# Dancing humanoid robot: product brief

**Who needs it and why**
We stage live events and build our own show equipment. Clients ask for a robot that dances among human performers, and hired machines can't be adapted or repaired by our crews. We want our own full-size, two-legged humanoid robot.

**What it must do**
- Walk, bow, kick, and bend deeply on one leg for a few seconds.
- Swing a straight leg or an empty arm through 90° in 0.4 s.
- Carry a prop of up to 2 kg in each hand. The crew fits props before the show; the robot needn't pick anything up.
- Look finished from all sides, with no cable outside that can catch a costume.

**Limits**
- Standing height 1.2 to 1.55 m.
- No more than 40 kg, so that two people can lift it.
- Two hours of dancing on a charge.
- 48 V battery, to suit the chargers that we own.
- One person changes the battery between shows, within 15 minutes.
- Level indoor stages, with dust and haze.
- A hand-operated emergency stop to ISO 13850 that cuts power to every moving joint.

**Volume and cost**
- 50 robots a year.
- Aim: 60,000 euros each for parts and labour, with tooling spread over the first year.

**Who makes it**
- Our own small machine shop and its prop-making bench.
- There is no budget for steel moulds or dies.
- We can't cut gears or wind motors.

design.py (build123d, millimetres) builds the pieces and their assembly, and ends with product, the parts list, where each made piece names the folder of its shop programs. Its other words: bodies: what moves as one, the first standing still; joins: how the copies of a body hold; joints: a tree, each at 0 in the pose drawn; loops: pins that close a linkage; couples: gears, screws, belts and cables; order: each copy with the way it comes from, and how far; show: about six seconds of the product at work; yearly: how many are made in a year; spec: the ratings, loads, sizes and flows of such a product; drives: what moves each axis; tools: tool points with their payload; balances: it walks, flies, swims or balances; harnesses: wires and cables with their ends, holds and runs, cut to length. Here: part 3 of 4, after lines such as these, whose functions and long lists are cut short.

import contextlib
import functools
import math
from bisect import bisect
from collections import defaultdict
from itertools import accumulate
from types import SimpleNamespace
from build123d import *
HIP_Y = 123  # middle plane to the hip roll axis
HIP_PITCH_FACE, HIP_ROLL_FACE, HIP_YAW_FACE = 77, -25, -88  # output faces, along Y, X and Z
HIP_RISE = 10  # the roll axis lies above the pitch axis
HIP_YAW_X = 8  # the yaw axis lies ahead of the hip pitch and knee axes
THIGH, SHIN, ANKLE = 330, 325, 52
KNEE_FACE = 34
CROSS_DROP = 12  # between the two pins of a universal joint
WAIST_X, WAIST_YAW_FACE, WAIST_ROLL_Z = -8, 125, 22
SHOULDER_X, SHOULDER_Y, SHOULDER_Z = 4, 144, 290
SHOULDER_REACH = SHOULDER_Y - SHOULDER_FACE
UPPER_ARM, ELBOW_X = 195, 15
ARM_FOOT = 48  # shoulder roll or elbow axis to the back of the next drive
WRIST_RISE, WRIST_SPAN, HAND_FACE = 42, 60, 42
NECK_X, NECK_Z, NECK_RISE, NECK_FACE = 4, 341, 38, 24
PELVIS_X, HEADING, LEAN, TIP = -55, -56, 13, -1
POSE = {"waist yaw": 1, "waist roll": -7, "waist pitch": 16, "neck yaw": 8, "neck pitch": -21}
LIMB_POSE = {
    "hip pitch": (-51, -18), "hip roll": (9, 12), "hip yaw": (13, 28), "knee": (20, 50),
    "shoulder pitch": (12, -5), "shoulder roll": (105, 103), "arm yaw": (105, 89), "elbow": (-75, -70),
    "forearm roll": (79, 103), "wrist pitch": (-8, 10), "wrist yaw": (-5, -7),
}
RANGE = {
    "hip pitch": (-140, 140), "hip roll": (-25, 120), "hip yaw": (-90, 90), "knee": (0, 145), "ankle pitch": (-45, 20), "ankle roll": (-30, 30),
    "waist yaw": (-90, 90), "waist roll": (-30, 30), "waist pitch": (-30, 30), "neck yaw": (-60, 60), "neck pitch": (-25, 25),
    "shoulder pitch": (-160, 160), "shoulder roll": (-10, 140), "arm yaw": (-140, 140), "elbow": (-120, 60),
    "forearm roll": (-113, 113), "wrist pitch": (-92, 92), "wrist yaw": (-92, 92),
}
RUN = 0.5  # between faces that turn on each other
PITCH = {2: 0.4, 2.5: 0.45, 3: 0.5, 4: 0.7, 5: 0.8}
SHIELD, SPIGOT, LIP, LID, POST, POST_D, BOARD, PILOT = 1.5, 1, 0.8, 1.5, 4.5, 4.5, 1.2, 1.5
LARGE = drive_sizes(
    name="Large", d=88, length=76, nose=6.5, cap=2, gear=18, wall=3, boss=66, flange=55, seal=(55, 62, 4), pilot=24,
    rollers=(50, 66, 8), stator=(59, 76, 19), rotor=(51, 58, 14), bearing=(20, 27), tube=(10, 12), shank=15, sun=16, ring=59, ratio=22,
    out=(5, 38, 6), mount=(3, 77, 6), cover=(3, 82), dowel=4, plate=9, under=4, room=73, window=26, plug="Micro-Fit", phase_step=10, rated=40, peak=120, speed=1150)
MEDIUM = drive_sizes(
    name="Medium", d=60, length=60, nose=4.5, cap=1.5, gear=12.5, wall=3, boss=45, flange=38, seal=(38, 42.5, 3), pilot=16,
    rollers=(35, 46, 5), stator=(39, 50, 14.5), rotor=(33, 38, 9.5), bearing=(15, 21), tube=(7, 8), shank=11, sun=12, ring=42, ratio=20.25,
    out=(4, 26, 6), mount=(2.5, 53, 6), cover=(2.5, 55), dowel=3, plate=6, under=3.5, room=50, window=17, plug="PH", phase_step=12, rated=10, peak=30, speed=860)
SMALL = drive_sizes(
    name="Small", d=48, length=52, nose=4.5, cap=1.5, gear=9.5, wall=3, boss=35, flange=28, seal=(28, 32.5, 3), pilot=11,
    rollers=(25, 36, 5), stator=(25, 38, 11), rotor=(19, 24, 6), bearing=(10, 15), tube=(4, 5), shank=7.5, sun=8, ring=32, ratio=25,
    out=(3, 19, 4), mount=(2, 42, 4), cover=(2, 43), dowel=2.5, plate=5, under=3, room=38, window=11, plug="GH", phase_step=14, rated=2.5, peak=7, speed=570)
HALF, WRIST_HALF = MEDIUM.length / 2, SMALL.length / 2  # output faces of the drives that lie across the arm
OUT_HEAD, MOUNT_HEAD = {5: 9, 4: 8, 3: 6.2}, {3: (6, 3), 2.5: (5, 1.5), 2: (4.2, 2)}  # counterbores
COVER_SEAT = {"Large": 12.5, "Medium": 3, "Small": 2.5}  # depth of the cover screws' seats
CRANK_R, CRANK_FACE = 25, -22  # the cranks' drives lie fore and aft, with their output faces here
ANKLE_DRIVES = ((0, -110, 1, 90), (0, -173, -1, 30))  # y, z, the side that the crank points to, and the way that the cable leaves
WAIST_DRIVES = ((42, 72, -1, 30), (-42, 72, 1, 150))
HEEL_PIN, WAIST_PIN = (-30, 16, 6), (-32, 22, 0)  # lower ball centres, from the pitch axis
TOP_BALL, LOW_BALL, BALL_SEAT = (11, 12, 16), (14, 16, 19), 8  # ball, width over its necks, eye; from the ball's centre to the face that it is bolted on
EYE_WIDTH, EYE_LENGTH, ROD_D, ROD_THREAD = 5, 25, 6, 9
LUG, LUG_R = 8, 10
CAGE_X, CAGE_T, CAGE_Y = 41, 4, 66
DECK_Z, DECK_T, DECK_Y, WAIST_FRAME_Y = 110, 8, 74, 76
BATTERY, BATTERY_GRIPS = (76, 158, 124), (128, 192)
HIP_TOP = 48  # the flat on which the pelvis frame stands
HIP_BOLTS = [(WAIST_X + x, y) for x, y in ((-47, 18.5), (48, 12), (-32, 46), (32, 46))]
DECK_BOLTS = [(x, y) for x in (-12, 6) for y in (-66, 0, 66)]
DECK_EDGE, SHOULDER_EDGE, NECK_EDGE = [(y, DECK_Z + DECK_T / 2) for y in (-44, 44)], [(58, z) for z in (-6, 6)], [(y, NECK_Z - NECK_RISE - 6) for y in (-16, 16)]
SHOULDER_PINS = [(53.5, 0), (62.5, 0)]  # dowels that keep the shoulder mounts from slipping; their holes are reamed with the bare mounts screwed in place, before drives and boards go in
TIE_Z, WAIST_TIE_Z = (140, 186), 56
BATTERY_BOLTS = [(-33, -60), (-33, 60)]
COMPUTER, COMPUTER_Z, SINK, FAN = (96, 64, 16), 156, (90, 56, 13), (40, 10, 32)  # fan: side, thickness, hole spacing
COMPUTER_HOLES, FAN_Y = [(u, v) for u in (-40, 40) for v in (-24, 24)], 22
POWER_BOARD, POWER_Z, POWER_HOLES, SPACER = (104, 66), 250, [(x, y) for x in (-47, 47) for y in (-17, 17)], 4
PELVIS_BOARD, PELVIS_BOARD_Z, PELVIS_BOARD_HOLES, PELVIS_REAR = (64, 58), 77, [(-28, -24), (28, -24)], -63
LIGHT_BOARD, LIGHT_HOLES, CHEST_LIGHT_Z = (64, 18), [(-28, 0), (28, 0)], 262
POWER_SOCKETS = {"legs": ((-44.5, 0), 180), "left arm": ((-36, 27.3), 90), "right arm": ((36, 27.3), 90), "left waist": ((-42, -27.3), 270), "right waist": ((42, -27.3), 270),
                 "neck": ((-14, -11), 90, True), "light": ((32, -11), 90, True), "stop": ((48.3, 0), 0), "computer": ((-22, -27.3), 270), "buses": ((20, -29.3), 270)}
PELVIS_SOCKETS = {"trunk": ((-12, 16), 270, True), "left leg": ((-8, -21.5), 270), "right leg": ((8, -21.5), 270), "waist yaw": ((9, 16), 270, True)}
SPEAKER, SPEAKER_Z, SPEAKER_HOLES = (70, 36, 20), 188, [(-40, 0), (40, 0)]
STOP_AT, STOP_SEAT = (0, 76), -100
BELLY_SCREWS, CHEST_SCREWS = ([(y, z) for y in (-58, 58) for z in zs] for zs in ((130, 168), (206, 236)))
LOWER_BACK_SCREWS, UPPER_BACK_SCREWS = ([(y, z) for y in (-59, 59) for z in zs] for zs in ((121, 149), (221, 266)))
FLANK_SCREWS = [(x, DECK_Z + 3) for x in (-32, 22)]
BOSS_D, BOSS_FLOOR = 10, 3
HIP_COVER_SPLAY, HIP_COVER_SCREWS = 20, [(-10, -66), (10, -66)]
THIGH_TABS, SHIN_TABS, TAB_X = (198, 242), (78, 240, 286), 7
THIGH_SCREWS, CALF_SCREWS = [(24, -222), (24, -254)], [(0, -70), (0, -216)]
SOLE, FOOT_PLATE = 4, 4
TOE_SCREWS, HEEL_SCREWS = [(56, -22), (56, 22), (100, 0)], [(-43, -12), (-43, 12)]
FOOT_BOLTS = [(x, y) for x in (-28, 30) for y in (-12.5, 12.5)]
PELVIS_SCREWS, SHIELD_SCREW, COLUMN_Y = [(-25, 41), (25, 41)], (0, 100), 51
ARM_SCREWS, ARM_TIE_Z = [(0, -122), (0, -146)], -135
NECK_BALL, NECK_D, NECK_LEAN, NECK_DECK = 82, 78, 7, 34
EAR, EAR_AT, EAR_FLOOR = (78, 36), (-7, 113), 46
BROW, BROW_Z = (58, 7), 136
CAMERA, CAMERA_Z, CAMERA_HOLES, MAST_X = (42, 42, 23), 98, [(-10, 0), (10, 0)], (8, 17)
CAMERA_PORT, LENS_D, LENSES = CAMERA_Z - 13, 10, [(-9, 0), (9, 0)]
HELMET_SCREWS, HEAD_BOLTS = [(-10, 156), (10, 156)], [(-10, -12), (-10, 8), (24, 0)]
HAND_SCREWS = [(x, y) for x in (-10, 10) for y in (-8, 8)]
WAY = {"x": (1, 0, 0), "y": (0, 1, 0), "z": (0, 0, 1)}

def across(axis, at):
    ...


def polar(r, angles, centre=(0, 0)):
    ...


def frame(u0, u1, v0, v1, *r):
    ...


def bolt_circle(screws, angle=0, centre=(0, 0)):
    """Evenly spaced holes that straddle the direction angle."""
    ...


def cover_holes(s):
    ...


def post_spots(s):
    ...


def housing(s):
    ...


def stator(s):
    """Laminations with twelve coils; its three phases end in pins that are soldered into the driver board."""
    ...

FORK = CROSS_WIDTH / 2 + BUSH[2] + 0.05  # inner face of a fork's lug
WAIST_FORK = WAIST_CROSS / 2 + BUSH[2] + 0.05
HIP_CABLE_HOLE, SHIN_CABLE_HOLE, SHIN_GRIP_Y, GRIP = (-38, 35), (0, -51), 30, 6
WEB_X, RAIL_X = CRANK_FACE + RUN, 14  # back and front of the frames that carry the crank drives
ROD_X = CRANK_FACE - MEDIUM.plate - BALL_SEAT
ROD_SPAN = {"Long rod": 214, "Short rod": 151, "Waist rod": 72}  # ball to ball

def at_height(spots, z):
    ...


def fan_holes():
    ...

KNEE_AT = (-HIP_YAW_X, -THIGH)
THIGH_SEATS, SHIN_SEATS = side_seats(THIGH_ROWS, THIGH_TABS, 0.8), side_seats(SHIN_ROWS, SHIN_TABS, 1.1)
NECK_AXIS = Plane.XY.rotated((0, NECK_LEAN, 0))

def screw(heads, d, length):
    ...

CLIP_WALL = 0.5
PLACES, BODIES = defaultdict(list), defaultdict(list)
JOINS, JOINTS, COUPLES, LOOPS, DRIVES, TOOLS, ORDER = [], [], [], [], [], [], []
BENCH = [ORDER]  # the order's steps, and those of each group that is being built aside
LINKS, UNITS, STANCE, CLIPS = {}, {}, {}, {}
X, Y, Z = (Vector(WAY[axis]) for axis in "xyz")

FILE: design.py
class Link:
    """A body and its frame in the pose. On the right side, points and directions given for the left are mirrored."""

    def __init__(self, name, frame, side=1):
        self.name, self.frame, self.side = name, frame, side
        LINKS.setdefault(name, self)

    def at(self, *point):
        x, y, z = Vector(*point)
        return (self.frame * Pos(x, y * self.side, z)).position

    def way(self, *vector):
        return (self.at(*vector) - self.at(0, 0, 0)).normalized()

    def sided(self, side):
        return Link(self.name, self.frame, side)

    def on(self, axis, level, out, spot=(0, 0), angle=0):
        """The place whose Z points along axis, with the sign out, and whose X points toward angle."""
        plane = across(axis, level)
        toward = plane.from_local_coords(*polar(1, (angle,))) - plane.origin
        return Plane(self.at(plane.from_local_coords(spot)), self.way(toward), self.way(Vector(WAY[axis]) * out)).location

    def fit(self, piece, way, travel=60, place=None, **joins):
        copy = put(piece, self.name, self.frame if place is None else place, **joins)
        self.bring([copy], way, travel)
        return copy

    def bring(self, copies, way, travel=60):
        """A step of the order: way is where they come from, or a list of moves from their place outward."""
        if isinstance(way, list):
            BENCH[-1].append({"put": copies, "path": [self.way(move) * move.length for move in way]})
        else:
            BENCH[-1].append({"put": copies, "from": self.way(way), "travel": travel})

    def screws(self, piece, axis, level, out, spots, more=2, **joins):
        copies = [put(piece, self.name, self.on(axis, level, out, spot), **joins) for spot in spots]
        self.bring(copies, Vector(WAY[axis]) * out, float(piece.rpartition("x")[2]) + more)
        return copies


def put(piece, body, place, **joins):
    PLACES[piece].append(place)
    copy = f"{piece}-{len(PLACES[piece])}"
    BODIES[body].append(copy)
    JOINS.extend([copy, other, how] for how, other in joins.items())
    return copy


@contextlib.contextmanager
def aside(name):
    BENCH.append([])
    yield ["@" + name]
    ORDER.append({"group": name, "steps": BENCH.pop()})


def turn(axis, angle):
    return Location((0, 0, 0), WAY[axis], angle)


def hinge(parent, limb, axis_name, name, origin, axis, angle=None):
    """The next link, turned to its pose; the joint's range is counted from there."""
    if angle is None:
        angle = LIMB_POSE[axis_name][parent.side < 0] if limb else POSE[axis_name]
    sign, (x, y, z) = 1 if axis == "y" else parent.side, origin
    child = Link(limb + name, parent.frame * Pos(x, y * parent.side, z) * turn(axis, sign * angle), parent.side)
    child.joint, child.axis = limb + axis_name, parent.sided(1).way(WAY[axis]) * sign
    JOINTS.append({"name": child.joint, "type": "hinge", "on": parent.name, "moves": child.name, "at": parent.at(origin), "axis": child.axis, "range": [round(end - angle, 1) for end in RANGE[axis_name]]})
    STANCE[child.joint] = angle
    return child


MOUNT_SCREW = {"Large": "Screw M3x12", "Medium": "Button screw M2.5x10", "Small": "Screw M2x8"}
COVER_SCREW = {"Large": "Screw M3x10", "Medium": "Screw M2.5x20", "Small": "Screw M2x16"}
OUT_SCREW = {"Large": "Screw M5x25", "Medium": "Button screw M4x16", "Small": "Button screw M3x16"}


class Drive:
    """One drive, built aside. Motor and gear set are bought to these sizes; its peak is the motor's torque times the ratio, less 7 to 20% in the gears.
    case and output are (link, centre, angle of the cable's way) of the links that carry its housing and its flange."""

    def __init__(self, s, moved, axis, face, out, case, output, by_cover=False):
        self.s, self.name, self.seat, self.case, self.output = s, moved.joint, (axis, face, out), case, output
        self.fixed, self.turning = (Link(link.name, link.on(axis, face, out, centre, angle)) for link, centre, angle in (case, output))
        fixed, turning, rotor = self.fixed, self.turning, Link(self.name + " rotor", self.fixed.frame)
        size = s.name + " "

        def bearing(kind, level, way, seat, shaft, inner):
            rings = [put(size + kind + " outer ring", fixed.name, fixed.frame * Pos(0, 0, level), press=seat), put(size + kind + " inner ring", inner.name, inner.frame * Pos(0, 0, level), press=shaft)]
            fixed.bring(rings, way)

        with aside(self.name + " drive") as self.group:
            housing = fixed.fit(size + "housing", Z)
            shaft, shield, flange = (put(size + piece, link.name, link.frame) for piece, link in (("rotor shaft", rotor), ("end shield", fixed), ("output flange", turning)))
            bearing("rotor bearing", s.bearing_z[0], -Z, housing, shaft, rotor)
            stator = fixed.fit(size + "stator", -Z, glue=housing)
            rotor.bring([shaft], -Z)
            magnet = rotor.fit(size + "rotor", -Z, glue=shaft)
            bearing("rotor bearing", s.bearing_z[1], -Z, shield, shaft, rotor)
            fixed.bring([shield], -Z)
            rotor.fit(size + "rotor encoder ring", -Z, glue=shaft)
            # Steel in warm aluminium loses a press fit. Retaining compound (8 N/mm2 at 100 C) holds ring and sun to over four times the peak torque.
            gears = [put(size + "ring gear", fixed.name, fixed.frame, glue=housing), put(size + "sun gear", rotor.name, rotor.frame, glue=shaft), put(size + "planet carrier", turning.name, turning.frame)]
            fixed.bring(gears, Z)
            bearing("output bearing", s.gear_z, Z, housing, flange, turning)
            turning.bring([flange], Z)
            turning.fit(size + "dowel", Z, place=turning.frame * Pos(-s.out[1] / 2, 0, s.carrier_z), press=flange)
            self.tube = turning.fit(size + "cable tube", -Z, s.length, glue=flange)  # cured on a centring mandrel
            turning.fit(size + "output encoder ring", -Z, glue=self.tube)
            cap = fixed.fit(size + "front cap", Z)
            fixed.fit(size + "lip seal", Z, press=cap)
            if by_cover:
                fixed.screws("Button screw M2.5x8", "z", s.cap_z, 1, bolt_circle(s.mount))
            self.board = fixed.fit(size + "driver board", -Z, place=fixed.on("z", s.board_z, -1), solder=stator)
            self.open, _ = fixed.screws("Screw M2x5", "z", s.board_z - BOARD, -1, post_spots(s))
            self.cover = fixed.fit(size + "rear cover", -Z)
            if not by_cover:
                fixed.screws(COVER_SCREW[s.name], "z", COVER_SEAT[s.name] - s.length, -1, cover_holes(s))
        self.motor, self.housing = [stator, magnet], housing
        JOINTS.append({"name": rotor.name, "type": "hinge", "on": fixed.name, "moves": rotor.name, "at": fixed.at(0, 0, s.magnet_z), "axis": moved.axis * (-1 if fixed.name == moved.name else 1)})
        COUPLES.append({"follows": rotor.name, "drive": self.name, "ratio": s.ratio, "between": gears[1:], "unit": True})
        UNITS[self.name] = self

    def mount(self, way=None):
        """Slides the drive into its ring from behind, and bolts it from the front."""
        (axis, face, out), (link, centre, angle), s = self.seat, self.case, self.s
        link.bring(self.group, way or Vector(WAY[axis]) * -out, s.length + 10)
        self.mounted = link.screws(MOUNT_SCREW[s.name], axis, face - out * (RUN + MOUNT_HEAD[s.mount[0]][1]), out, bolt_circle(s.mount, angle, centre))[0]
        return self

    def bolt(self, screw=None, under=None):
        """Bolts the next bracket through the flange into the planet carrier."""
        (axis, face, out), (link, centre, angle) = self.seat, self.output
        self.bolted = link.screws(screw or OUT_SCREW[self.s.name], axis, face + out * (under or self.s.under), out, bolt_circle(self.s.out, angle, centre))[0]

    def direct(self, peak=None):
        DRIVES.append({"joint": self.name, "by": self.motor, "rated": self.s.rated, "peak": peak or self.s.peak, "speed": self.s.speed})
        return self


O = (0, 0)


def bushes(link, piece, axis, inner, spot, away):
    for side in (1, -1):
        link.fit("Bush", [Vector(WAY[axis]) * -side * LUG, away * 30], place=link.on(axis, side * inner, -side, spot), press=piece)


def clip(link, d, on, foot, up, along, name=None):
    """Sticks a clip for a bundle of that diameter on the copy on, and keeps its hold for the wiring."""
    link.fit(f"Cable clip {d}", up, 15, Plane(link.at(foot), link.way(along), link.way(up)).location, glue=on)
    CLIPS[name or link.name] = {"by": BODIES[link.name][-1], "at": link.at(Vector(foot) + up * (CLIP_WALL + d / 2)), "along": link.way(along)}


def cross_pin(link, cross_copy, axis, length, spot):
    link.fit(f"Pin 8x{length}", Vector(WAY[axis]), length + 5, link.on(axis, -length / 2, 1, spot), press=cross_copy)


def crank_drive(name, link, centre, toward, window, rod_piece, far, pin):
    """A drive in link, with its crank, and a rod to the ball at pin on the link far. Gives the drive and what then fits the rod."""
    y, z = centre
    low = far.at(pin)
    dx, dy, dz = ((low - link.at(ROD_X, y, z)).dot(link.way(v)) for v in (X, Y, Z))
    reach = math.hypot(dy, dz)
    angle = math.degrees(math.atan2(dz, dy) + toward * math.acos((reach ** 2 + dx ** 2 + CRANK_R ** 2 - ROD_SPAN[rod_piece] ** 2) / (2 * CRANK_R * reach)))
    crank = Link(name + " crank", link.frame, link.side)
    crank.joint, crank.axis = crank.name, link.way(X)
    JOINTS.append({"name": crank.joint, "type": "hinge", "on": link.name, "moves": crank.name, "at": link.at(CRANK_FACE, y, z), "axis": crank.axis})
    drive = Drive(MEDIUM, crank, "x", CRANK_FACE, -1, (link, centre, window), (crank, centre, angle)).mount()
    crank.fit("Crank", -X, place=drive.turning.frame)
    drive.bolt()
    spot, = polar(CRANK_R, (angle,), centre)
    top = link.at(ROD_X, *spot)
    up = (top - low).normalized()
    pin_way = up.cross(link.way(X)).cross(up)
    rod = Link(name + " rod", Plane((top + low) / 2, pin_way, up).location)
    JOINTS.append({"name": rod.name, "type": "ball", "on": crank.name, "moves": rod.name, "at": top, "axis": link.way(X)})
    LOOPS.append({"between": [rod.name, far.name], "at": low, "axis": far.way(Y), "type": "ball"})

    def fit_rod():
        out = math.copysign(1, pin[1])
        with aside(rod.name) as group:
            rod.fit(rod_piece, Z)
            rod.bring([put("Upper rod end", rod.name, Plane(top, pin_way, up).location), put("Upper rod ball", crank.name, Plane(top, link.way(X), link.way(Z)).location)], Z, 20)
            rod.bring([put("Lower rod end", rod.name, Plane(low, pin_way.cross(up), -up).location), put("Lower rod ball", far.name, Plane(low, far.way(Y) * -out, far.way(Z)).location)], -Z, 20)
        BENCH[-1].append({"put": group, "from": (far.way(Y) * out - link.way(X) * 2).normalized(), "travel": 50})
        crank.screws("Button screw M5x18", "x", ROD_X + BALL_SEAT - TOP_BALL[1], -1, [spot])
        far.screws("Button screw M5x22", "y", pin[1] + out * LOW_BALL[1] / 2, out, [(pin[0], pin[2])])

    return drive, fit_rod


def paired(drives, pitch, roll, pin):
    """Two crank drives share both axes of a universal joint: together they pitch it, against each other they roll it."""
    for (drive, fit_rod), joint, other, lever in zip(drives, (pitch, roll), (roll, pitch), (-pin[0], pin[1])):
        fit_rod()
        gain = lever / CRANK_R
        DRIVES.append({"joint": joint, "with": other, "by": drive.motor, "rated": round(2 * gain * MEDIUM.rated), "peak": round(2 * gain * MEDIUM.peak), "speed": round(MEDIUM.speed / max(gain, 1))})


def flat_foot(pelvis, side, knee):
    """The ankle's pitch and roll that lay the sole level, and the sole's height."""
    pitch, roll, yaw = (LIMB_POSE[name][side < 0] for name in ("hip pitch", "hip roll", "hip yaw"))
    hip = pelvis * Pos(0, side * HIP_Y, 0) * turn("y", pitch) * Pos(0, 0, HIP_RISE) * turn("x", side * roll) * Pos(HIP_YAW_X, 0, 0) * turn("z", side * yaw)
    ankle = Plane(hip * Pos(-HIP_YAW_X, 0, -THIGH) * turn("y", knee) * Pos(0, 0, -SHIN))
    pitch, roll = math.degrees(math.atan2(ankle.x_dir.Z, ankle.z_dir.Z)), -math.degrees(math.asin(ankle.y_dir.Z))
    return pitch, side * roll, (ankle.location * turn("y", pitch) * Pos(0, 0, -CROSS_DROP)).position.Z + CROSS_DROP - ANKLE


def stance():
    """The pelvis's place and the knees' angles at which both soles lie on the floor."""
    tilted, (left, right) = turn("z", HEADING) * turn("y", LEAN) * turn("x", TIP), LIMB_POSE["knee"]
    floor = flat_foot(tilted, 1, left)[2]
    for _ in range(20):
        right -= (flat_foot(tilted, -1, right)[2] - floor) / 4
    return Pos(PELVIS_X, 0, -floor) * tilted, {1: left, -1: right}


SIDES = ((1, "left ", "Left "), (-1, "right ", "Right "))
SHELL_SCREW = "Button screw M3x8"


def build_leg(pelvis, side, limb, hand, knee_angle):
    pelvis = pelvis.sided(side)
    swing = hinge(pelvis, limb, "hip pitch", "hip", (0, HIP_Y, 0), "y")
    hip = Link(swing.name, swing.frame * Pos(0, 0, HIP_RISE), side)
    yoke = hinge(hip, limb, "hip roll", "hip yoke", (0, 0, 0), "x")
    thigh = hinge(yoke, limb, "hip yaw", "thigh", (HIP_YAW_X, 0, 0), "z")
    shin = hinge(thigh, limb, "knee", "shin", (-HIP_YAW_X, 0, -THIGH), "y", knee_angle)
    pitch, roll, _ = flat_foot(pelvis.frame, side, knee_angle)
    cross = hinge(shin, limb, "ankle pitch", "ankle", (0, 0, -SHIN), "y", pitch)
    tread = hinge(cross, limb, "ankle roll", "foot", (0, 0, -CROSS_DROP), "x", roll)
    foot = Link(tread.name, tread.frame * Pos(0, 0, CROSS_DROP), side)

    drive = Drive(LARGE, swing, "y", HIP_PITCH_FACE - HIP_Y, 1, (Link(pelvis.name, pelvis.frame * Pos(0, side * HIP_Y, 0), side), O, 180), (swing, O, 120)).direct()
    with aside(limb + "hip mount") as group:
        pelvis.fit(hand + "hip mount", Y)
        drive.mount()
    pelvis.bring(group, -Z, 110)
    pelvis.screws("Screw M5x16", "z", HIP_TOP + 8, 1, HIP_BOLTS)
    with aside(limb + "hip bracket") as group:
        bracket = hip.fit(hand + "hip pitch bracket", Y)
        hip.fit("Cable bush", -X, 20, hip.on("x", HIP_ROLL_FACE - RUN, -1, HIP_CABLE_HOLE), press=bracket)
    hip.bring(group, Y)
    drive.bolt()
    drive = Drive(LARGE, yoke, "x", HIP_ROLL_FACE, 1, (hip, O, 120), (yoke, O, 270)).direct().mount()
    yoke.fit("Hip roll bracket", X)
    drive.bolt()
    drive = Drive(LARGE, thigh, "z", HIP_YAW_FACE, 1, (thigh, O, -45), (yoke, (HIP_YAW_X, 0), 180)).direct(peak=80)  # its current is limited to spare the thigh frame
    with aside(limb + "thigh") as group:
        thigh.fit(hand + "thigh frame", Z)
        drive.mount([Z * -(LARGE.nose + 4), Y * -100])
    thigh.bring(group, -Z)
    drive.bolt("Screw M5x30", LARGE.plate)
    knee = Drive(LARGE, shin, "y", KNEE_FACE, 1, (thigh, KNEE_AT, 75), (shin, O, 270)).direct().mount()
    thigh.fit("Knee guard", X - Z, place=thigh.frame * Pos(-HIP_YAW_X, 0, -THIGH), glue=knee.housing)
    shin_frame = shin.fit(hand + "shin frame", Y, 90)
    knee.bolt()
    clip(shin, 3.8, shin_frame, (0, KNEE_FACE + LARGE.under, -32), Y, -Z)
    shin.fit("Cable bush", Y, 30, shin.on("y", SHIN_GRIP_Y, -1, SHIN_CABLE_HOLE), press=shin_frame)
    cranks = [crank_drive(limb + name, shin, (y, z), toward, window, rod_piece, foot, (HEEL_PIN[0], toward * HEEL_PIN[1], HEEL_PIN[2]))
              for name, rod_piece, (y, z, toward, window) in zip(("upper ankle", "lower ankle"), ("Long rod", "Short rod"), ANKLE_DRIVES)]
    bushes(shin, shin_frame, "y", FORK, (0, -SHIN), -Z)
    cross_copy = cross.fit("Ankle cross", -Z)
    cross_pin(cross, cross_copy, "y", 40, O)
    with aside(limb + "foot") as group:
        foot_block = foot.fit("Foot block", Z)
        bushes(foot, foot_block, "x", FORK, (0, -CROSS_DROP), Z)
        plate = foot.fit("Foot plate", -Z, place=foot.frame * Pos(0, 0, SOLE - ANKLE))
        foot.screws("Button screw M5x10", "z", SOLE - ANKLE, -1, FOOT_BOLTS)
        foot.fit("Sole", -Z, place=foot.frame * Pos(0, 0, -ANKLE), glue=plate)
    cross.bring(group, -Z)
    cross_pin(cross, cross_copy, "x", 40, (0, -CROSS_DROP))
    paired(cranks, cross.joint, tread.joint, HEEL_PIN)

    def shells():
        barrel = UNITS[yoke.joint]
        hip.fit(hand + "hip guard", [Z * 17 - Y * 10, X * -60], place=barrel.fixed.frame, glue=barrel.housing)
        yoke.fit(hand + "hip cover", X, 90, yoke.frame * Pos(HIP_YAW_X, 0, 0))
        yoke.screws("Tapping screw 2.9x19", "x", HIP_ROLL_FACE, -1, HIP_COVER_SCREWS)
        for link, back, front, seat, spots, seats in ((thigh, hand + "thigh back", hand + "thigh shell", -HIP_YAW_X, THIGH_SCREWS, THIGH_SEATS), (shin, "Calf shell", "Shin shell", WEB_X, CALF_SCREWS, SHIN_SEATS)):
            link.fit(back, -X, 70)
            link.screws(SHELL_SCREW, "x", seat - BOSS_FLOOR, -1, spots)
            link.fit(front, [X * 40, (X + Z) * 25])
            for y, z in seats:
                link.screws("Tapping screw 2.2x6.5", "y", y, math.copysign(1, y), [(TAB_X, z)])
        for piece, way, spots in (("Shoe heel", -X, HEEL_SCREWS), ("Shoe toe", X, TOE_SCREWS)):
            foot.fit(piece, way, 160)
            foot.screws("Tapping screw 2.9x13", "z", SOLE - ANKLE, -1, spots)
        thigh.fit("Inner knee cap", -Y, 20, thigh.on("y", KNEE_FACE - LARGE.length, -1, KNEE_AT, 75), glue=knee.cover)
        shin.fit("Outer knee cap", Y, 20, shin.on("y", KNEE_FACE + LARGE.plate, 1, O, 270), glue=shin_frame)

    return shells


def build_waist(pelvis):
    swivel = hinge(pelvis, "", "waist yaw", "waist", (WAIST_X, 0, WAIST_YAW_FACE), "z")
    drive = Drive(LARGE, swivel, "z", 0, 1, (Link(pelvis.name, pelvis.frame * Pos(WAIST_X, 0, WAIST_YAW_FACE)), O, 180), (swivel, O, 90)).direct()
    pelvis.fit("Pelvis frame", Z)
    return swivel, drive.mount()


def board_on_spacers(link, piece, level, out, centre, angle, spots):
    link.screws("Spacer 3x4", "x", level, out, spots)
    board = link.fit(piece, X * out, 30, link.on("x", level + out * SPACER, out, centre, angle))
    link.screws("Button screw M3x10", "x", level + out * (SPACER + 1.6), out, spots)
    return board


def build_trunk(swivel, yaw_drive):
    cross = hinge(swivel, "", "waist roll", "waist cross", (0, 0, WAIST_ROLL_Z), "x")
    trunk = hinge(cross, "", "waist pitch", "trunk", (0, 0, CROSS_DROP), "y")
    base = swivel.fit("Waist base", Z)
    yaw_drive.bolt()
    clip(swivel, 3.8, base, (0, 16, LARGE.under), Z, -Y)
    bushes(swivel, base, "x", WAIST_FORK, (0, WAIST_ROLL_Z), Z)
    cross_copy = cross.fit("Waist cross", Z, place=cross.frame * Pos(0, 0, CROSS_DROP))
    cross_pin(cross, cross_copy, "x", 70, O)
    with aside("waist frame") as group:
        waist_frame = trunk.fit("Waist frame", Z)
        bushes(trunk, waist_frame, "y", FORK, O, -Z)
        for side, limb, _ in SIDES:
            clip(trunk.sided(side), 2.3, waist_frame, (-4, WAIST_FRAME_Y, 97), Y, X, limb + "waist")
    cross.bring(group, Z)
    cross_pin(cross, cross_copy, "y", 40, (0, CROSS_DROP))
    x, y, z = WAIST_PIN
    cranks = [crank_drive(limb + "waist", trunk, tuple(centre), toward, window, "Waist rod", swivel, (x, side * y, z + WAIST_ROLL_Z + CROSS_DROP)) for (side, limb, _), (*centre, toward, window) in zip(SIDES, WAIST_DRIVES)]
    paired(cranks, trunk.joint, cross.joint, WAIST_PIN)

    outer = CAGE_X + CAGE_T
    trunk.fit("Battery deck", Z)
    trunk.screws("Button screw M4x12", "z", DECK_Z + 4, 1, DECK_BOLTS)
    with aside("back plate") as group:
        trunk.fit("Back cage plate", -X, place=trunk.on("x", -outer, 1))
        level = -outer
        for piece, sizes, screws in (("Computer", COMPUTER, ("Button screw M3x10", "x", -CAGE_X, 1)), ("Heat sink", SINK, (SHELL_SCREW, "x", -outer - COMPUTER[2] - 3, -1))):
            trunk.fit(piece, -X, place=trunk.on("x", level, -1, (0, COMPUTER_Z), 180))
            trunk.screws(*screws, at_height(COMPUTER_HOLES, COMPUTER_Z))
            level -= sizes[2]
        for side in (1, -1):
            trunk.fit("Fan", -X, place=trunk.on("x", level, -1, (side * FAN_Y, COMPUTER_Z)))
        trunk.screws("Button screw M3x16", "x", level - FAN[1], -1, [(-u, COMPUTER_Z + v) for u, v in fan_holes()])
    trunk.bring(group, -X)
    trunk.screws("Button screw M4x12", "x", -outer, -1, DECK_EDGE)
    trunk.fit("Front cage plate", X, place=trunk.on("x", CAGE_X, 1))
    trunk.screws("Button screw M4x12", "x", outer, 1, DECK_EDGE)
    board_on_spacers(trunk, "Power board", -outer, -1, (0, POWER_Z), 180, at_height(POWER_HOLES, POWER_Z))
    board_on_spacers(trunk, "Light board", outer, 1, (0, CHEST_LIGHT_Z), 90, [(0, CHEST_LIGHT_Z + u) for u, _ in LIGHT_HOLES])
    trunk.fit("Speaker", X, place=trunk.on("x", outer, 1, (0, SPEAKER_Z)))
    trunk.screws("Button screw M3x6", "x", outer + 2, 1, at_height(SPEAKER_HOLES, SPEAKER_Z))
    return trunk


def into_cage(trunk, group, way, spots):
    trunk.bring(group, way, 80)
    for out in (1, -1):
        trunk.screws("Button screw M4x10", "x", out * (CAGE_X + CAGE_T), out, spots)


def build_arm(trunk, side, limb, hand):
    trunk = trunk.sided(side)
    over, about = turn("x", 90 - 90 * side), turn("z", 90 - 90 * side)  # how the right side takes the pieces that it shares
    shoulder = hinge(trunk, limb, "shoulder pitch", "shoulder", (SHOULDER_X, SHOULDER_Y, SHOULDER_Z), "y")
    root = hinge(shoulder, limb, "shoulder roll", "arm root", (0, 0, 0), "x")
    upper = hinge(root, limb, "arm yaw", "upper arm", (0, 0, 0), "z")
    fore = hinge(upper, limb, "elbow", "forearm", (ELBOW_X, 0, -UPPER_ARM), "y")
    face = -ARM_FOOT - MEDIUM.length
    cuff = hinge(fore, limb, "forearm roll", "cuff", (0, 0, 0), "z")
    wrist = hinge(cuff, limb, "wrist pitch", "wrist", (0, 0, face - WRIST_RISE), "y")
    palm = hinge(wrist, limb, "wrist yaw", "hand", (0, 0, -WRIST_SPAN), "x")

    pitch = Drive(MEDIUM, shoulder, "y", -SHOULDER_REACH, 1, (Link(trunk.name, trunk.frame * Pos(SHOULDER_X, side * SHOULDER_Y, SHOULDER_Z), side), O, 180), (shoulder, O, 0)).direct()
    with aside(limb + "shoulder mount") as group:
        mount = trunk.fit("Shoulder mount", Y, place=trunk.frame * Pos(0, 0, SHOULDER_Z) * over)
        pitch.mount()
    into_cage(trunk, group, Y, at_height(SHOULDER_EDGE, SHOULDER_Z))
    for out in (1, -1):
        trunk.screws("Pin 4x10", "x", out * (CAGE_X + CAGE_T - 10), out, at_height(SHOULDER_PINS, SHOULDER_Z), press=mount)
    shoulder_bracket = shoulder.fit("Shoulder bracket", Y, place=shoulder.frame * over)
    pitch.bolt()
    clip(shoulder, 2.3, shoulder_bracket, (20, MEDIUM.plate - SHOULDER_REACH, 0), Y, X)
    yaw = Drive(MEDIUM, upper, "z", face, -1, (root, O, 180), (upper, O, 270), by_cover=True).direct()
    roll = Drive(MEDIUM, root, "x", HALF, 1, (root, O, 270), (shoulder, O, 180)).direct()
    with aside(limb + "arm root") as group:
        root.fit("Arm root", Z)
        root.bring(yaw.group, -Z)
        yaw.mounted = root.screws("Screw M2.5x25", "z", 3 - ARM_FOOT, 1, cover_holes(MEDIUM))[0]
        roll.mount()
    root.bring(group, -X, 70)
    roll.bolt()
    with aside(limb + "upper arm") as group:
        upper.fit(hand + "elbow bracket", Z)
        upper.fit(hand + "arm shell", Z, 90)
        upper.screws("Button screw M3x6", "y", -22 - BOSS_FLOOR, -1, ARM_SCREWS)
    upper.bring(group, -Z, 70)
    yaw.bolt()
    elbow = Drive(MEDIUM, fore, "y", HALF, 1, (upper, (ELBOW_X, -UPPER_ARM), 105), (fore, O, 270)).direct().mount()
    twist = Drive(MEDIUM, cuff, "z", face, -1, (fore, O, 90), (cuff, O, 270), by_cover=True).direct()
    with aside(limb + "forearm") as group:
        fore_bracket = fore.fit("Forearm bracket", Z, place=fore.frame * about)
        fore.bring(twist.group, -Z)
        twist.mounted = fore.screws("Screw M2.5x25", "z", 3 - ARM_FOOT, 1, cover_holes(MEDIUM))[0]
    fore.bring(group, Y, 70)
    elbow.bolt()
    clip(fore, 2.3, fore_bracket, (0, HALF + MEDIUM.under, -30), Y, -Z)
    cuff.fit("Wrist knuckle", -Z, place=cuff.frame * Pos(0, 0, face - WRIST_RISE) * about * turn("y", 180))
    twist.bolt()
    nod = Drive(SMALL, wrist, "y", WRIST_HALF, 1, (cuff, (0, face - WRIST_RISE), 90), (wrist, O, 270)).direct().mount()
    wrist_link = wrist.fit(hand + "wrist link", Y)
    nod.bolt()
    clip(wrist, 2.3, wrist_link, (0, WRIST_HALF + SMALL.under, -17), Y, -Z)
    wave = Drive(SMALL, palm, "x", -WRIST_HALF, -1, (wrist, (0, -WRIST_SPAN), 60), (palm, O, 270)).direct().mount()
    with aside(limb + "hand") as group:
        dummy = palm.fit(hand + "hand", -Z, place=palm.frame * Pos(0, 0, -HAND_FACE))
        palm.screws("Insert M3x4", "z", -HAND_FACE, 1, HAND_SCREWS, glue=dummy)
        hand_bracket = palm.fit("Hand bracket", Z)
        palm.screws(SHELL_SCREW, "z", 4 - HAND_FACE, 1, HAND_SCREWS)
    palm.bring(group, -X)
    wave.bolt()
    TOOLS.append({"on": dummy, "at": palm.at(0, -20, -HAND_FACE - 60), "payload_kg": 2})

    def shells():
        shoulder.fit(hand + "shoulder cover", X, glue=shoulder_bracket)
        upper.fit("Elbow cap", -Y, 20, upper.on("y", -HALF, -1, (ELBOW_X, -UPPER_ARM)), glue=elbow.cover)
        fore.fit("Forearm cover", Y, 20, fore.on("y", HALF + MEDIUM.plate, 1, O, 270), glue=fore_bracket)
        cuff.fit("Wrist cheek", -Y, 20, cuff.on("y", -WRIST_HALF, -1, (0, face - WRIST_RISE), 90), glue=nod.cover)
        wrist.fit("Wrist cover", Y, 20, wrist.on("y", WRIST_HALF + SMALL.plate, 1, O, 270), glue=wrist_link)
        wrist.fit("Wrist lid", X, 20, wrist.on("x", WRIST_HALF, 1, (0, -WRIST_SPAN)), glue=wave.cover)
        palm.fit("Wrist cap", -X, 20, palm.on("x", -WRIST_HALF - SMALL.plate, -1, O, 270), glue=hand_bracket)

    return shells


def build_head(trunk):
    neck = hinge(trunk, "", "neck yaw", "neck", (NECK_X, 0, NECK_Z), "z")
    head = hinge(neck, "", "neck pitch", "head", (0, 0, 0), "y")
    drive = Drive(SMALL, neck, "z", -NECK_RISE, 1, (Link(trunk.name, trunk.frame * Pos(NECK_X, 0, NECK_Z)), O, 180), (neck, O, 270)).direct()
    with aside("neck deck") as group:
        trunk.fit("Neck deck", Z)
        drive.mount()
    into_cage(trunk, group, Z, NECK_EDGE)
    neck.fit("Neck knuckle", Z)
    drive.bolt()
    drive = Drive(SMALL, head, "y", NECK_FACE, 1, (neck, O, 270), (head, O, 90)).direct().mount()
    bracket = head.fit("Neck bracket", Y)
    drive.bolt()
    clip(head, 1.5, bracket, (0, NECK_FACE + SMALL.under, 17), Y, Z)
    head.fit("Neck sleeve", Z, 70)
    with aside("head frame") as group:
        mast = head.fit("Head frame", Z)
        head.screws("Insert M3x4", "x", MAST_X[0], -1, HELMET_SCREWS, glue=mast)
        head.screws("Insert M3x4", "x", MAST_X[1], 1, at_height(LIGHT_HOLES, BROW_Z), glue=mast)
    head.bring(group, Z)
    head.screws("Button screw M3x10", "z", NECK_DECK + 6, 1, HEAD_BOLTS, 50)
    board_on_spacers(head, "Light board", MAST_X[1], 1, (0, BROW_Z), 180, at_height(LIGHT_HOLES, BROW_Z))
    head.fit("Depth camera", X, place=head.on("x", MAST_X[1], 1, (0, CAMERA_Z)))
    head.screws("Screw M3x12", "x", MAST_X[0], -1, at_height(CAMERA_HOLES, CAMERA_Z))

    def shells():
        helmet = head.fit("Helmet", [Z * 13, NECK_AXIS.z_dir * 140])
        head.screws(SHELL_SCREW, "x", MAST_X[0] - BOSS_FLOOR, -1, HELMET_SCREWS)
        visor = head.fit("Visor", X, glue=helmet)
        head.fit("Brow light bar", X, 20, glue=visor)
        for side in (1, -1):
            head.fit("Ear panel", Y * side, 20, head.frame * Pos(EAR_AT[0], side * EAR_FLOOR, EAR_AT[1]) * turn("z", 90 - 90 * side), glue=helmet)

    return shells

def close_trunk(pelvis, trunk):
    outer = CAGE_X + CAGE_T
    pelvis.fit("Pelvis shield", X)
    for side in (1, -1):
        pelvis.screws(SHELL_SCREW, "y", side * (COLUMN_Y + BOSS_FLOOR), side, [SHIELD_SCREW])
    pelvis.fit("Pelvis back", -X, 100)
    pelvis.screws(SHELL_SCREW, "x", PELVIS_REAR - BOSS_FLOOR, -1, PELVIS_SCREWS)
    for piece, spots in (("Belly plate", BELLY_SCREWS), ("Chest plate", CHEST_SCREWS)):
        plate = trunk.fit(piece, X, 80)
        trunk.screws("Tapping screw 2.9x13", "x", CAGE_X, -1, spots)
    trunk.fit("Chest light bar", X, glue=plate)
    trunk.fit("Battery", -Y, 180, trunk.frame * Pos(0, 0, DECK_Z + DECK_T))
    trunk.screws("Button screw M4x16", "z", DECK_Z, -1, BATTERY_BOLTS)
    with aside("lower back") as group:
        trunk.fit("Lower back", -X)
        trunk.fit("Stop button", -X, place=trunk.on("x", STOP_SEAT, -1, STOP_AT))
        trunk.fit("Stop button nut", X, place=trunk.on("x", STOP_SEAT + 3, 1, STOP_AT))
    trunk.bring(group, -X)
    trunk.screws(SHELL_SCREW, "x", -outer - BOSS_FLOOR, -1, LOWER_BACK_SCREWS)
    trunk.fit("Upper back", -X, 100)
    trunk.screws(SHELL_SCREW, "x", -outer - BOSS_FLOOR, -1, UPPER_BACK_SCREWS)
    for side, _, hand in SIDES:
        trunk.sided(side).fit(hand + "flank", Y, 90)
        trunk.sided(side).screws(SHELL_SCREW, "y", DECK_Y + BOSS_FLOOR, 1, FLANK_SCREWS)


def build_robot():
    place, knees = stance()
    pelvis = Link("pelvis", place)
    waist = build_waist(pelvis)
    shells = [build_leg(pelvis, side, limb, hand, knees[side]) for side, limb, hand in SIDES]
    board_on_spacers(pelvis, "Pelvis board", PELVIS_REAR, -1, (0, PELVIS_BOARD_Z), 180, at_height(PELVIS_BOARD_HOLES, PELVIS_BOARD_Z))
    trunk = build_trunk(*waist)
    shells += [build_head(trunk)] + [build_arm(trunk, *side) for side in SIDES]
    close_trunk(pelvis, trunk)
    for fit_shells in shells:
        fit_shells()


build_robot()


# ---------------------------------------------------------------- Wiring
# Rails
#   VBAT  48 V from the battery, which has the power key and the cells' protection, through a 20 A slow fuse; about 4.5 A in a dance.
#   +48V  the drives' rail, from VBAT through three transistors on the power board. The stop button opens their gate loop and so cuts all 31 drives; braking current goes back into the battery.
#         Slow 63 V fuses feed each leg (12 A) and the waist yaw (8 A) from the pelvis board, and each arm and waist crank (4 A), the neck and brow light (1.5 A) and the chest light (0.5 A) from the power board.
#   +12V  5 A from VBAT, for the computer, which feeds its two fans, and by USB the camera and the speaker.
#   +10V and +3V3 are made on each driver board.
# Loads
#   Each motor's three phases are soldered into its own driver board, which carries both of its encoders. The drives have no brakes.
#   One six-wire cable (two 48 V, two ground, a CAN pair) goes from drive to drive through the hollow shafts, where it twists.
#   CAN1 left leg and waist yaw; CAN2 right leg and the inertial sensor on the pelvis board; CAN3 and CAN4 the arms; CAN5 waist cranks and neck.

HARNESSES = []
GAUGE = {"Large": ("AWG20", "AWG26"), "Medium": ("AWG24", "AWG28"), "Small": ("AWG28", "AWG28")}  # supply, signals
POWER, HUB, BRAIN = "Power board-1", "Pelvis board-1", "Computer-1"
FREE = {  # lengths from plug to hold to plug
    "hip pitch cable": [65], "hip roll cable": [152, 80], "hip yaw cable": [140, 127], "knee cable": [92, 100], "ankle cable": [120, 30, 36, 36, 130],
    "shoulder pitch cable": [50], "shoulder roll cable": [90, 120], "arm yaw cable": [45], "elbow cable": [95, 46], "forearm cable": [95, 39], "wrist pitch cable": [100],
    "wrist yaw cable": [75, 51], "waist yaw cable": [35], "trunk cable": [80, 50, 205, 120, 165], "waist cable": [36, 145, 55], "fan lead": [55], "computer supply": [31],
    "bus cable": [29], "speaker lead": [40, 160], "chest light lead": [110, 35], "neck yaw cable": [45], "neck pitch cable": [90], "brow light lead": [75, 50, 180],
    "camera cable": [46, 125, 145], "battery lead": [145], "stop lead": [90, 50, 155],
}


def socket(board, name):
    return {"board": board, "ref": f"J{list(POWER_SOCKETS if board == POWER else PELVIS_SOCKETS).index(name) + 1}", "keyed": "label and length of the lead"}


def window(drive):
    """The socket that is reached from outside."""
    return {"board": drive.board, "ref": "J1", "after": drive.mounted}


def inner(drive):
    """The socket under the cover; its plug goes on when the wires have been drawn through the shaft."""
    return {"board": drive.board, "ref": "J2", "after": drive.open, "fitted_in_place": True}


def shaft(drive):
    return [drive.fixed.at(0, 0, z) for z in (drive.s.board_z + 4, drive.s.wall_z, -4)]


def port(link, copy, by, at, out, row=Y):
    return {"on": copy, "by": by, "at": link.at(at), "out": link.way(out), "row": link.way(row)}


def own(link, piece):
    return next(copy for copy in BODIES[link.name] if piece.lower() in copy.lower())


def tie(link, piece, at, along):
    return {"tie": own(link, piece), "at": link.at(at), "along": link.way(along)}


def gripped(link, at, along):
    return {"by": own(link, "Cable bush"), "at": link.at(at), "along": link.way(along)}


def led(link, *points):
    return [link.at(point) for point in points]


def wire(net, pin, gauge, colour, amps, far=None, end="b"):
    return [net, f"a.{pin}", f"{end}.{far or pin}", f"{gauge} {colour} PTFE", amps]


def bus(size, amps, supply="", can="", end="b"):
    """supply and can are the nets' names on the feeding board, where they differ."""
    heavy, light = GAUGE[size.name]
    return [*(wire(f"{supply}>+48V" if supply else "+48V", pin, heavy, "red", amps / 2, end=end) for pin in (1, 2)), *(wire("GND", pin, heavy, "black", amps / 2, end=end) for pin in (3, 4)),
            *(wire(f"{can}{line}>CAN{line}" if can else "CAN" + line, pin, light, colour, 0.05, end=end) for pin, line, colour in ((5, "H", "yellow"), (6, "L", "green")))]


def can_pairs(first, count, gauge):
    return [wire(f"CAN{k // 2 + 1}{'HL'[k % 2]}", first + k, gauge, ("yellow", "green")[k % 2], 0.05) for k in range(2 * count)]


def harness(name, a, way, b, wires=(), after=None, limb="", branch=None, cover="twisted", **more):
    """From the end a along points and holds to the end b; a branch (way, end) leaves at the last hold."""
    ends, holds, free = {"a": a, "b": b}, {}, iter(FREE[name])
    via = ["a", next(free)]
    for stop in way:
        if isinstance(stop, dict):
            holds[f"h{len(holds) + 1}"] = stop
            via += [f"h{len(holds)}", next(free)]
        else:
            via.append(stop)
    runs = [via + ["b"]]
    if branch:
        ends["c"] = branch[1]
        runs.append([f"h{len(holds)}", next(free), *branch[0], "c"])
    HARNESSES.append({"name": (limb + name).capitalize(), "after": after or a.get("after") or b["after"], "ends": ends, "holds": holds,
                      "runs": [{"via": run, "cover": cover} if wires else run for run in runs], "wires": list(wires), **more})


def wire_leg(side, limb):
    pelvis = LINKS["pelvis"].sided(side)
    hip, yoke, thigh, shin = (LINKS[limb + name] for name in ("hip", "hip yoke", "thigh", "shin"))
    pitch, roll, yaw, knee, upper, lower = (UNITS[limb + name] for name in ("hip pitch", "hip roll", "hip yaw", "knee", "upper ankle crank", "lower ankle crank"))
    cable = functools.partial(harness, limb=limb)
    cable("hip pitch cable", socket(HUB, limb + "leg"), led(pelvis, (-70, 8, 22), (-58, 7.5, 3)), window(pitch) | {"after": HUB}, bus(LARGE, 5, *(("+48V_LL", "CAN1") if side > 0 else ("+48V_RL", "CAN2"))))
    cable("hip roll cable", inner(pitch), [*shaft(pitch), *led(hip, (-1, -38, 1), (-5, -33, 12), (-11, -35, 30), (-19, -38, 42)), gripped(hip, (HIP_ROLL_FACE - RUN - GRIP / 2, HIP_CABLE_HOLE[0], HIP_CABLE_HOLE[1] + HIP_RISE), -X),
                                           *led(hip, (-58, -31, 50), (-81, -27, 57), (-91, -26, 55))], window(roll), bus(LARGE, 4), cover="braid")
    cable("hip yaw cable", inner(roll), [*shaft(roll), *led(yoke, (-13, 0, -4), (-9.5, 0, -20)), tie(yoke, "roll bracket", (-10.8, 0, -52), -Z), *led(yoke, (-4, 0, -70), (7, 0, -81)), *shaft(yaw)[::-1]],
          inner(yaw), bus(LARGE, 3))
    cable("knee cable", window(yaw) | {"after": knee.mounted}, [*led(thigh, (36, -36, -165), (30, -28, -183), (24, 0, -200)), tie(thigh, "thigh frame", (21.5, 9.8, -216), -Z), *led(thigh, (18, 0, -240), (8, -30, -268))],
          window(knee), bus(LARGE, 2.5))
    cable("ankle cable", inner(knee), [*shaft(knee), *led(shin, (0, 39, -3), (0, 41.5, -16)), CLIPS[shin.name], shin.at(0, 39, -47), gripped(shin, (0, SHIN_GRIP_Y - GRIP / 2, SHIN_CABLE_HOLE[1]), -Y),
                                       shin.at(4, 11, -52), {"at": shin.at(16.2, 3, -61), "along": shin.way(X - Z)}, shin.at(30, 0, -76)], window(upper) | {"after": lower.mounted}, bus(MEDIUM, 0.6) + bus(MEDIUM, 0.6, end="c"),
          branch=(led(shin, (22, 16, -78), (22, 33, -98), (23, 34, -125), (29, 33, -148)), window(lower)))


def wire_arm(side, limb):
    trunk = LINKS["trunk"].sided(side)
    shoulder, root, upper, fore, cuff, wrist = (LINKS[limb + name] for name in ("shoulder", "arm root", "upper arm", "forearm", "cuff", "wrist"))
    pitch, roll, yaw, elbow, twist, nod, wave = (UNITS[limb + name] for name in ("shoulder pitch", "shoulder roll", "arm yaw", "elbow", "forearm roll", "wrist pitch", "wrist yaw"))
    cable = functools.partial(harness, limb=limb)
    cable("shoulder pitch cable", socket(POWER, limb + "arm"), led(trunk, (-50, 37, 294), (-36, 41, 292)), window(pitch) | {"after": pitch.bolted}, bus(MEDIUM, 1.5, *(("+48V_LA", "CAN3") if side > 0 else ("+48V_RA", "CAN4"))))
    cable("shoulder roll cable", inner(pitch), [*shaft(pitch), *led(shoulder, (2, -43, 0), (10, -40, 0)), CLIPS[shoulder.name],
                                                *led(shoulder, (32, -35, 0), (37, -26, 0), (37, -10, 0), (33, -1, 0)), *shaft(roll)[::-1]], inner(roll), bus(MEDIUM, 1.2))
    cable("arm yaw cable", window(roll), led(root, (-25, 0, -34), (-29, 0, -48)), window(yaw) | {"after": roll.mounted}, bus(MEDIUM, 1))
    cable("elbow cable", inner(yaw), [*shaft(yaw), upper.at(0, -3, -120), tie(upper, "elbow bracket", (0, -15.9, ARM_TIE_Z), -Z), upper.at(3, -16, -158)], window(elbow), bus(MEDIUM, 0.8))
    cable("forearm cable", inner(elbow), [*shaft(elbow), *led(fore, (0, 34, -2), (0, 36, -12)), CLIPS[fore.name], *led(fore, (0, 35.5, -47), (0, 32, -54))], window(twist) | {"after": elbow.bolted}, bus(MEDIUM, 0.6))
    cable("wrist pitch cable", inner(twist), [*shaft(twist), *led(cuff, (0, -2, -113), (0, -11, -116), (0, -20, -121))], window(nod), bus(SMALL, 0.4))
    cable("wrist yaw cable", inner(nod), [*shaft(nod), *led(wrist, (0, 29, -1.5), (0, 30.6, -8)), CLIPS[wrist.name], *led(wrist, (0, 29.5, -28), (4, 21, -30.5), (16, 16, -32))], window(wave), bus(SMALL, 0.2))


def wire_trunk():
    pelvis, waist, trunk, neck, head = (LINKS[name] for name in ("pelvis", "waist", "trunk", "neck", "head"))
    swivel, turn_head, nod = (UNITS[name] for name in ("waist yaw", "neck yaw", "neck pitch"))
    top, bottom, fitted = COMPUTER_Z + COMPUTER[1] / 2, COMPUTER_Z - COMPUTER[1] / 2, "Speaker-1"
    harness("waist yaw cable", socket(HUB, "waist yaw") | {"after": HUB}, [pelvis.at(-62, -4, 62)], window(swivel), bus(LARGE, 1, "+48V_W", "CAN1"), swivel.mounted)
    harness("trunk cable", socket(POWER, "legs"),
            [*led(trunk, (-54, 72, 246), (-50, 76, 222)), *(tie(trunk, "back cage", (-44, 68.6, z), -Z) for z in TIE_Z[::-1]),
             *led(trunk, (-48, 68, 112), (-53, 54, 96), (-54, 20, 97), (-40, 1, 96), (-20, 0, 92), (8, 0, 88), (17, 0, 76)), tie(trunk, "waist frame", (16.6, 0, WAIST_TIE_Z), -Z),
             *led(trunk, (19, 8, 32), (15, 25, 12)), *led(waist, (5, 32, 26), (0, 28, 11)), CLIPS[waist.name], waist.at(0, 4, 4), *shaft(swivel)[::-1],
             *led(swivel.fixed, (6, -3, -70), (22, -9.5, -70), (44, -9, -69))], socket(HUB, "trunk") | {"fitted_in_place": True},
            [wire(net, pin, "AWG22", colour, 2) for net, pins, colour in (("+48V", range(1, 5), "red"), ("GND", range(5, 9), "black")) for pin in pins] + can_pairs(9, 2, "AWG28"), fitted)
    for side, limb, _ in SIDES:
        half = trunk.sided(side)
        harness("waist cable", socket(POWER, limb + "waist"), [half.at(-51, 48, 202), tie(half, "back cage", (-46.6, 56, TIE_Z[1]), -Z), *led(half, (-47, 51, 166), (-47, 51, 120), (-47, 60, 102), (-30, 78, 98)),
                                                               CLIPS[limb + "waist"], half.at(24, 78, 94)],
                window(UNITS[limb + "waist crank"]) | {"after": fitted}, bus(MEDIUM, 0.5, "+48V_LW" if side > 0 else "+48V_RW", "CAN5"), limb=limb)
        harness("fan lead", port(half, f"Fan-{1 + (side < 0)}", "lead", (-79, FAN_Y, COMPUTER_Z - FAN[0] / 2), -Z), led(half, (-76, FAN_Y, 116), (-60, FAN_Y, 110)),
                port(half, BRAIN, "JST GH 2", (-55, FAN_Y, bottom), -Z), [wire("+12V", 1, "AWG28", "red", 0.1), wire("GND", 2, "AWG28", "black", 0.1)], fitted, limb)
    harness("computer supply", socket(POWER, "computer"), [trunk.at(-60, 26, 203)], port(trunk, BRAIN, "JST PH 4", (-56, 30, top), Z),
            [wire(net, pin, "AWG24", colour, 1.1) for pin, net, colour in ((1, "+12V", "red"), (2, "+12V", "red"), (3, "GND", "black"), (4, "GND", "black"))], fitted)
    harness("bus cable", socket(POWER, "buses"), [trunk.at(-59, -24, 203)], port(trunk, BRAIN, "JST GH 10", (-56, -28, top), Z), can_pairs(1, 5, "AWG28"), fitted)
    harness("speaker lead", port(trunk, "Speaker-1", "lead", (55, 26, SPEAKER_Z + SPEAKER[1] / 2), Z),
            [trunk.at(50, 21, 222), tie(trunk, "front cage", (43, 15.6, 240), Z), *led(trunk, (30, 22, 254), (0, 30, 250), (-34, 26, 249), (-43, 22, 234), (-44, 14, 214))],
            port(trunk, BRAIN, "JST GH 4", (-50, 12, top), Z), after=fitted, cables=[{"kind": "USB cable", "d": 2.6, "from": "a", "to": "b", "amps": 0.6}])
    light = lambda net, ground: [wire(net, 1, "AWG28", "red", 0.02), wire("GND", ground, "AWG28", "black", 0.02, 2)]
    harness("chest light lead", socket(POWER, "light"), [*led(trunk, (-40, -32, 254), (10, -30, 250)), trunk.at(36, -18, 248), tie(trunk, "front cage", (43, -15, 258), Z), *led(trunk, (47, -20, 268), (53, -22, 275))],
            {"board": "Light board-1", "ref": "J1"}, light("+48V_L>+48V", 2), fitted)
    harness("neck yaw cable", socket(POWER, "neck"), led(trunk, (-43, 12, 255), (-30, 3, 257)), window(turn_head) | {"after": turn_head.bolted}, bus(SMALL, 0.3, "+48V_N", "CAN5"))
    harness("neck pitch cable", inner(turn_head), [*shaft(turn_head), *led(neck, (0, -3, -33.5), (0, -14, -32.5), (0, -22, -29))], window(nod), bus(SMALL, 0.2))
    harness("brow light lead", inner(nod), [*shaft(nod), head.at(0, 28.5, 3), CLIPS[head.name], *led(head, (0, 28, 28), (0, 22, 38)), tie(head, "head frame", (10, 15, 58), Z),
                                            *led(head, (5, 17, 76), (5, 26, 148), (12, 25, 160), (22, 17, 159))], {"board": "Light board-2", "ref": "J1", "after": "Depth camera-1"}, light("+48V", 3))
    harness("camera cable", port(head, "Depth camera-1", "USB-C", (MAST_X[1], 0, CAMERA_PORT), -X),
            [*led(head, (-20, 0, 82), (-26, 0, 68)), tie(head, "head frame", (-22.7, 0, 51), -Z), head.at(-26, 0, NECK_DECK), *led(neck, (-30, -8, 8), (-28, -10, -18)), trunk.at(-36, 8, 307),
             tie(trunk, "back cage", (-43, 31, 305.7), Y), *led(trunk, (-52, 48, 300), (-66, 40, 282), (-66, 10, 252), (-60, -2, 228))], port(trunk, BRAIN, "USB-C", (-56, -2, top), Z), after="Depth camera-1", cables=[{"kind": "USB robot cable", "d": 3, "from": "a", "to": "b", "amps": 0.4}])
    harness("battery lead", {"board": POWER, "ref": f"J{len(POWER_SOCKETS) + 1}", "out": trunk.way(-X)}, led(trunk, (-72, 4, 258), (-77, -28, 240), (-76, -62, 208), (-66, -72, 201)),
            port(trunk, "Battery-1", "XT60 2", (-BATTERY[0] / 2, -72, 200), -X, Z), [wire("BAT", 1, "AWG14", "red", 12), wire("GND", 2, "AWG14", "black", 12)], "Battery-1")
    harness("stop lead", socket(POWER, "stop"), [*led(trunk, (-52, -70, 246), (-48, -82, 215)), *(tie(trunk, "back cage", (-44, -67, z), -Z) for z in TIE_Z[::-1]), *led(trunk, (-49, -68, 110), (-58, -52, 84), (-60, -10, 77))],
            port(trunk, "Stop button-1", "solder", (STOP_SEAT + 22, *STOP_AT), X) | {"pitch": 5}, [wire("STOP", 1, "AWG26", "orange", 0.01), wire("GND", 2, "AWG26", "black", 0.01)], "Battery-1")


for side, limb, _ in SIDES:
    wire_leg(side, limb)
    wire_arm(side, limb)
wire_trunk()


# ---------------------------------------------------------------- Pieces

SILVER, DARK, LIGHT = "#c6c9d4 paint", "#24252e paint", "#8ff0ff plastic"
ANODISED, BLACK_ANODISED = "aluminium", "black anodised aluminium"


def made(folder, material, finish, **more):
    return {"folder": folder, "material": material, "finish": finish, **more}


def bought(name, grams, finish="steel", material="steel", **more):
    return {"bought": name, "grams": grams, "finish": finish, "material": material, **more}


def tapped(d, spots, a, b):
    return [{"male": False, "d": d, "pitch": PITCH[d], "from": [x, y, a], "to": [x, y, b]} for x, y in spots]


def rod_threads(span):
    end = span / 2 - EYE_LENGTH
    return [{"male": True, "d": 5, "pitch": PITCH[5], "from": [0, 0, way * end], "to": [0, 0, way * (end + ROD_THREAD)]} for way in (1, -1)]


PIECES = {
    "Large housing": made("large_housing", "aluminium 7075-T6", ANODISED),
    "Large rotor shaft": made("large_rotor_shaft", "aluminium 7075-T6", ANODISED),
    "Large end shield": made("large_end_shield", "aluminium 7075-T6", ANODISED),
    "Large output flange": made("large_output_flange", "aluminium 7075-T6", ANODISED),
    "Large cable tube": made("large_cable_tube", "stainless steel 304", "stainless steel"),
    "Large front cap": made("large_front_cap", "aluminium 7075-T6", ANODISED),
    "Large driver board": made("large_driver_board", "FR4", "green plastic"),
    "Large rear cover": made("large_rear_cover", "aluminium 7075-T6", BLACK_ANODISED),
    "Medium housing": made("medium_housing", "aluminium 7075-T6", ANODISED),
    "Medium rotor shaft": made("medium_rotor_shaft", "aluminium 7075-T6", ANODISED),
    "Medium end shield": made("medium_end_shield", "aluminium 7075-T6", ANODISED),
    "Medium output flange": made("medium_output_flange", "aluminium 7075-T6", ANODISED),
    "Medium cable tube": made("medium_cable_tube", "stainless steel 304", "stainless steel"),
    "Medium front cap": made("medium_front_cap", "aluminium 7075-T6", ANODISED),
    "Medium driver board": made("medium_driver_board", "FR4", "green plastic"),
    "Medium rear cover": made("medium_rear_cover", "aluminium 7075-T6", ANODISED),
    "Small housing": made("small_housing", "aluminium 7075-T6", ANODISED),
    "Small rotor shaft": made("small_rotor_shaft", "aluminium 7075-T6", ANODISED),
    "Small end shield": made("small_end_shield", "aluminium 7075-T6", ANODISED),
    "Small output flange": made("small_output_flange", "aluminium 7075-T6", ANODISED),
    "Small cable tube": made("small_cable_tube", "stainless steel 304", "stainless steel"),
    "Small front cap": made("small_front_cap", "aluminium 7075-T6", ANODISED),
    "Small driver board": made("small_driver_board", "FR4", "green plastic"),
    "Small rear cover": made("small_rear_cover", "aluminium 7075-T6", ANODISED),
    "Pelvis frame": made("pelvis_frame", "aluminium 7075-T6", BLACK_ANODISED),
    "Left hip mount": made("left_hip_mount", "aluminium 7075-T6", BLACK_ANODISED),
    "Left hip pitch bracket": made("left_hip_pitch_bracket", "aluminium 7075-T6", ANODISED),
    "Hip roll bracket": made("hip_roll_bracket", "aluminium 7075-T6", BLACK_ANODISED),
    "Left thigh frame": made("left_thigh_frame", "aluminium 7075-T6", ANODISED),
    "Knee guard": made("knee_guard", "resin", SILVER),
    "Left shin frame": made("left_shin_frame", "aluminium 7075-T6", ANODISED),
    "Crank": made("crank", "aluminium 7075-T6", BLACK_ANODISED),
    "Ankle cross": made("ankle_cross", "alloy steel 42CrMo4", "blackened steel"),
    "Foot block": made("foot_block", "aluminium 7075-T6", BLACK_ANODISED),
    "Foot plate": made("foot_plate", "aluminium 7075-T6", ANODISED),
    "Sole": made("sole", "rubber", "black rubber"),
    "Long rod": made("long_rod", "stainless steel 303", "stainless steel", threads=rod_threads(ROD_SPAN["Long rod"])),
    "Short rod": made("short_rod", "stainless steel 303", "stainless steel", threads=rod_threads(ROD_SPAN["Short rod"])),
    "Right hip mount": made("right_hip_mount", "aluminium 7075-T6", BLACK_ANODISED),
    "Right hip pitch bracket": made("right_hip_pitch_bracket", "aluminium 7075-T6", ANODISED),
    "Right thigh frame": made("right_thigh_frame", "aluminium 7075-T6", ANODISED),
    "Right shin frame": made("right_shin_frame", "aluminium 7075-T6", ANODISED),
    "Pelvis board": made("pelvis_board", "FR4", "green plastic"),
    "Waist base": made("waist_base", "aluminium 7075-T6", BLACK_ANODISED),
    "Waist cross": made("waist_cross", "alloy steel 42CrMo4", "blackened steel"),
    "Waist frame": made("waist_frame", "aluminium 7075-T6", BLACK_ANODISED),
    "Waist rod": made("waist_rod", "stainless steel 303", "stainless steel", threads=rod_threads(ROD_SPAN["Waist rod"])),
    "Battery deck": made("battery_deck", "aluminium 7075-T6", ANODISED),
    "Back cage plate": made("back_cage_plate", "aluminium 6061-T6", ANODISED),
    "Heat sink": made("heat_sink", "aluminium 6061-T6", BLACK_ANODISED),
    "Front cage plate": made("front_cage_plate", "aluminium 6061-T6", ANODISED),
    "Power board": made("power_board", "FR4", "green plastic"),
    "Light board": made("light_board", "FR4", "green plastic"),
    "Neck deck": made("neck_deck", "aluminium 7075-T6", ANODISED),
    "Neck knuckle": made("neck_knuckle", "aluminium 7075-T6", ANODISED),
    "Neck bracket": made("neck_bracket", "aluminium 7075-T6", ANODISED),
    "Neck sleeve": made("neck_sleeve", "resin", DARK),
    "Head frame": made("head_frame", "resin", "#07070c plastic"),
    "Shoulder mount": made("shoulder_mount", "aluminium 7075-T6", ANODISED),
    "Shoulder bracket": made("shoulder_bracket", "aluminium 7075-T6", ANODISED),
    "Arm root": made("arm_root", "aluminium 7075-T6", ANODISED),
    "Left elbow bracket": made("left_elbow_bracket", "aluminium 7075-T6", ANODISED),
    "Left arm shell": made("left_arm_shell", "resin", SILVER),
    "Forearm bracket": made("forearm_bracket", "aluminium 7075-T6", ANODISED),
    "Wrist knuckle": made("wrist_knuckle", "aluminium 7075-T6", ANODISED),
    "Left wrist link": made("left_wrist_link", "aluminium 7075-T6", ANODISED),
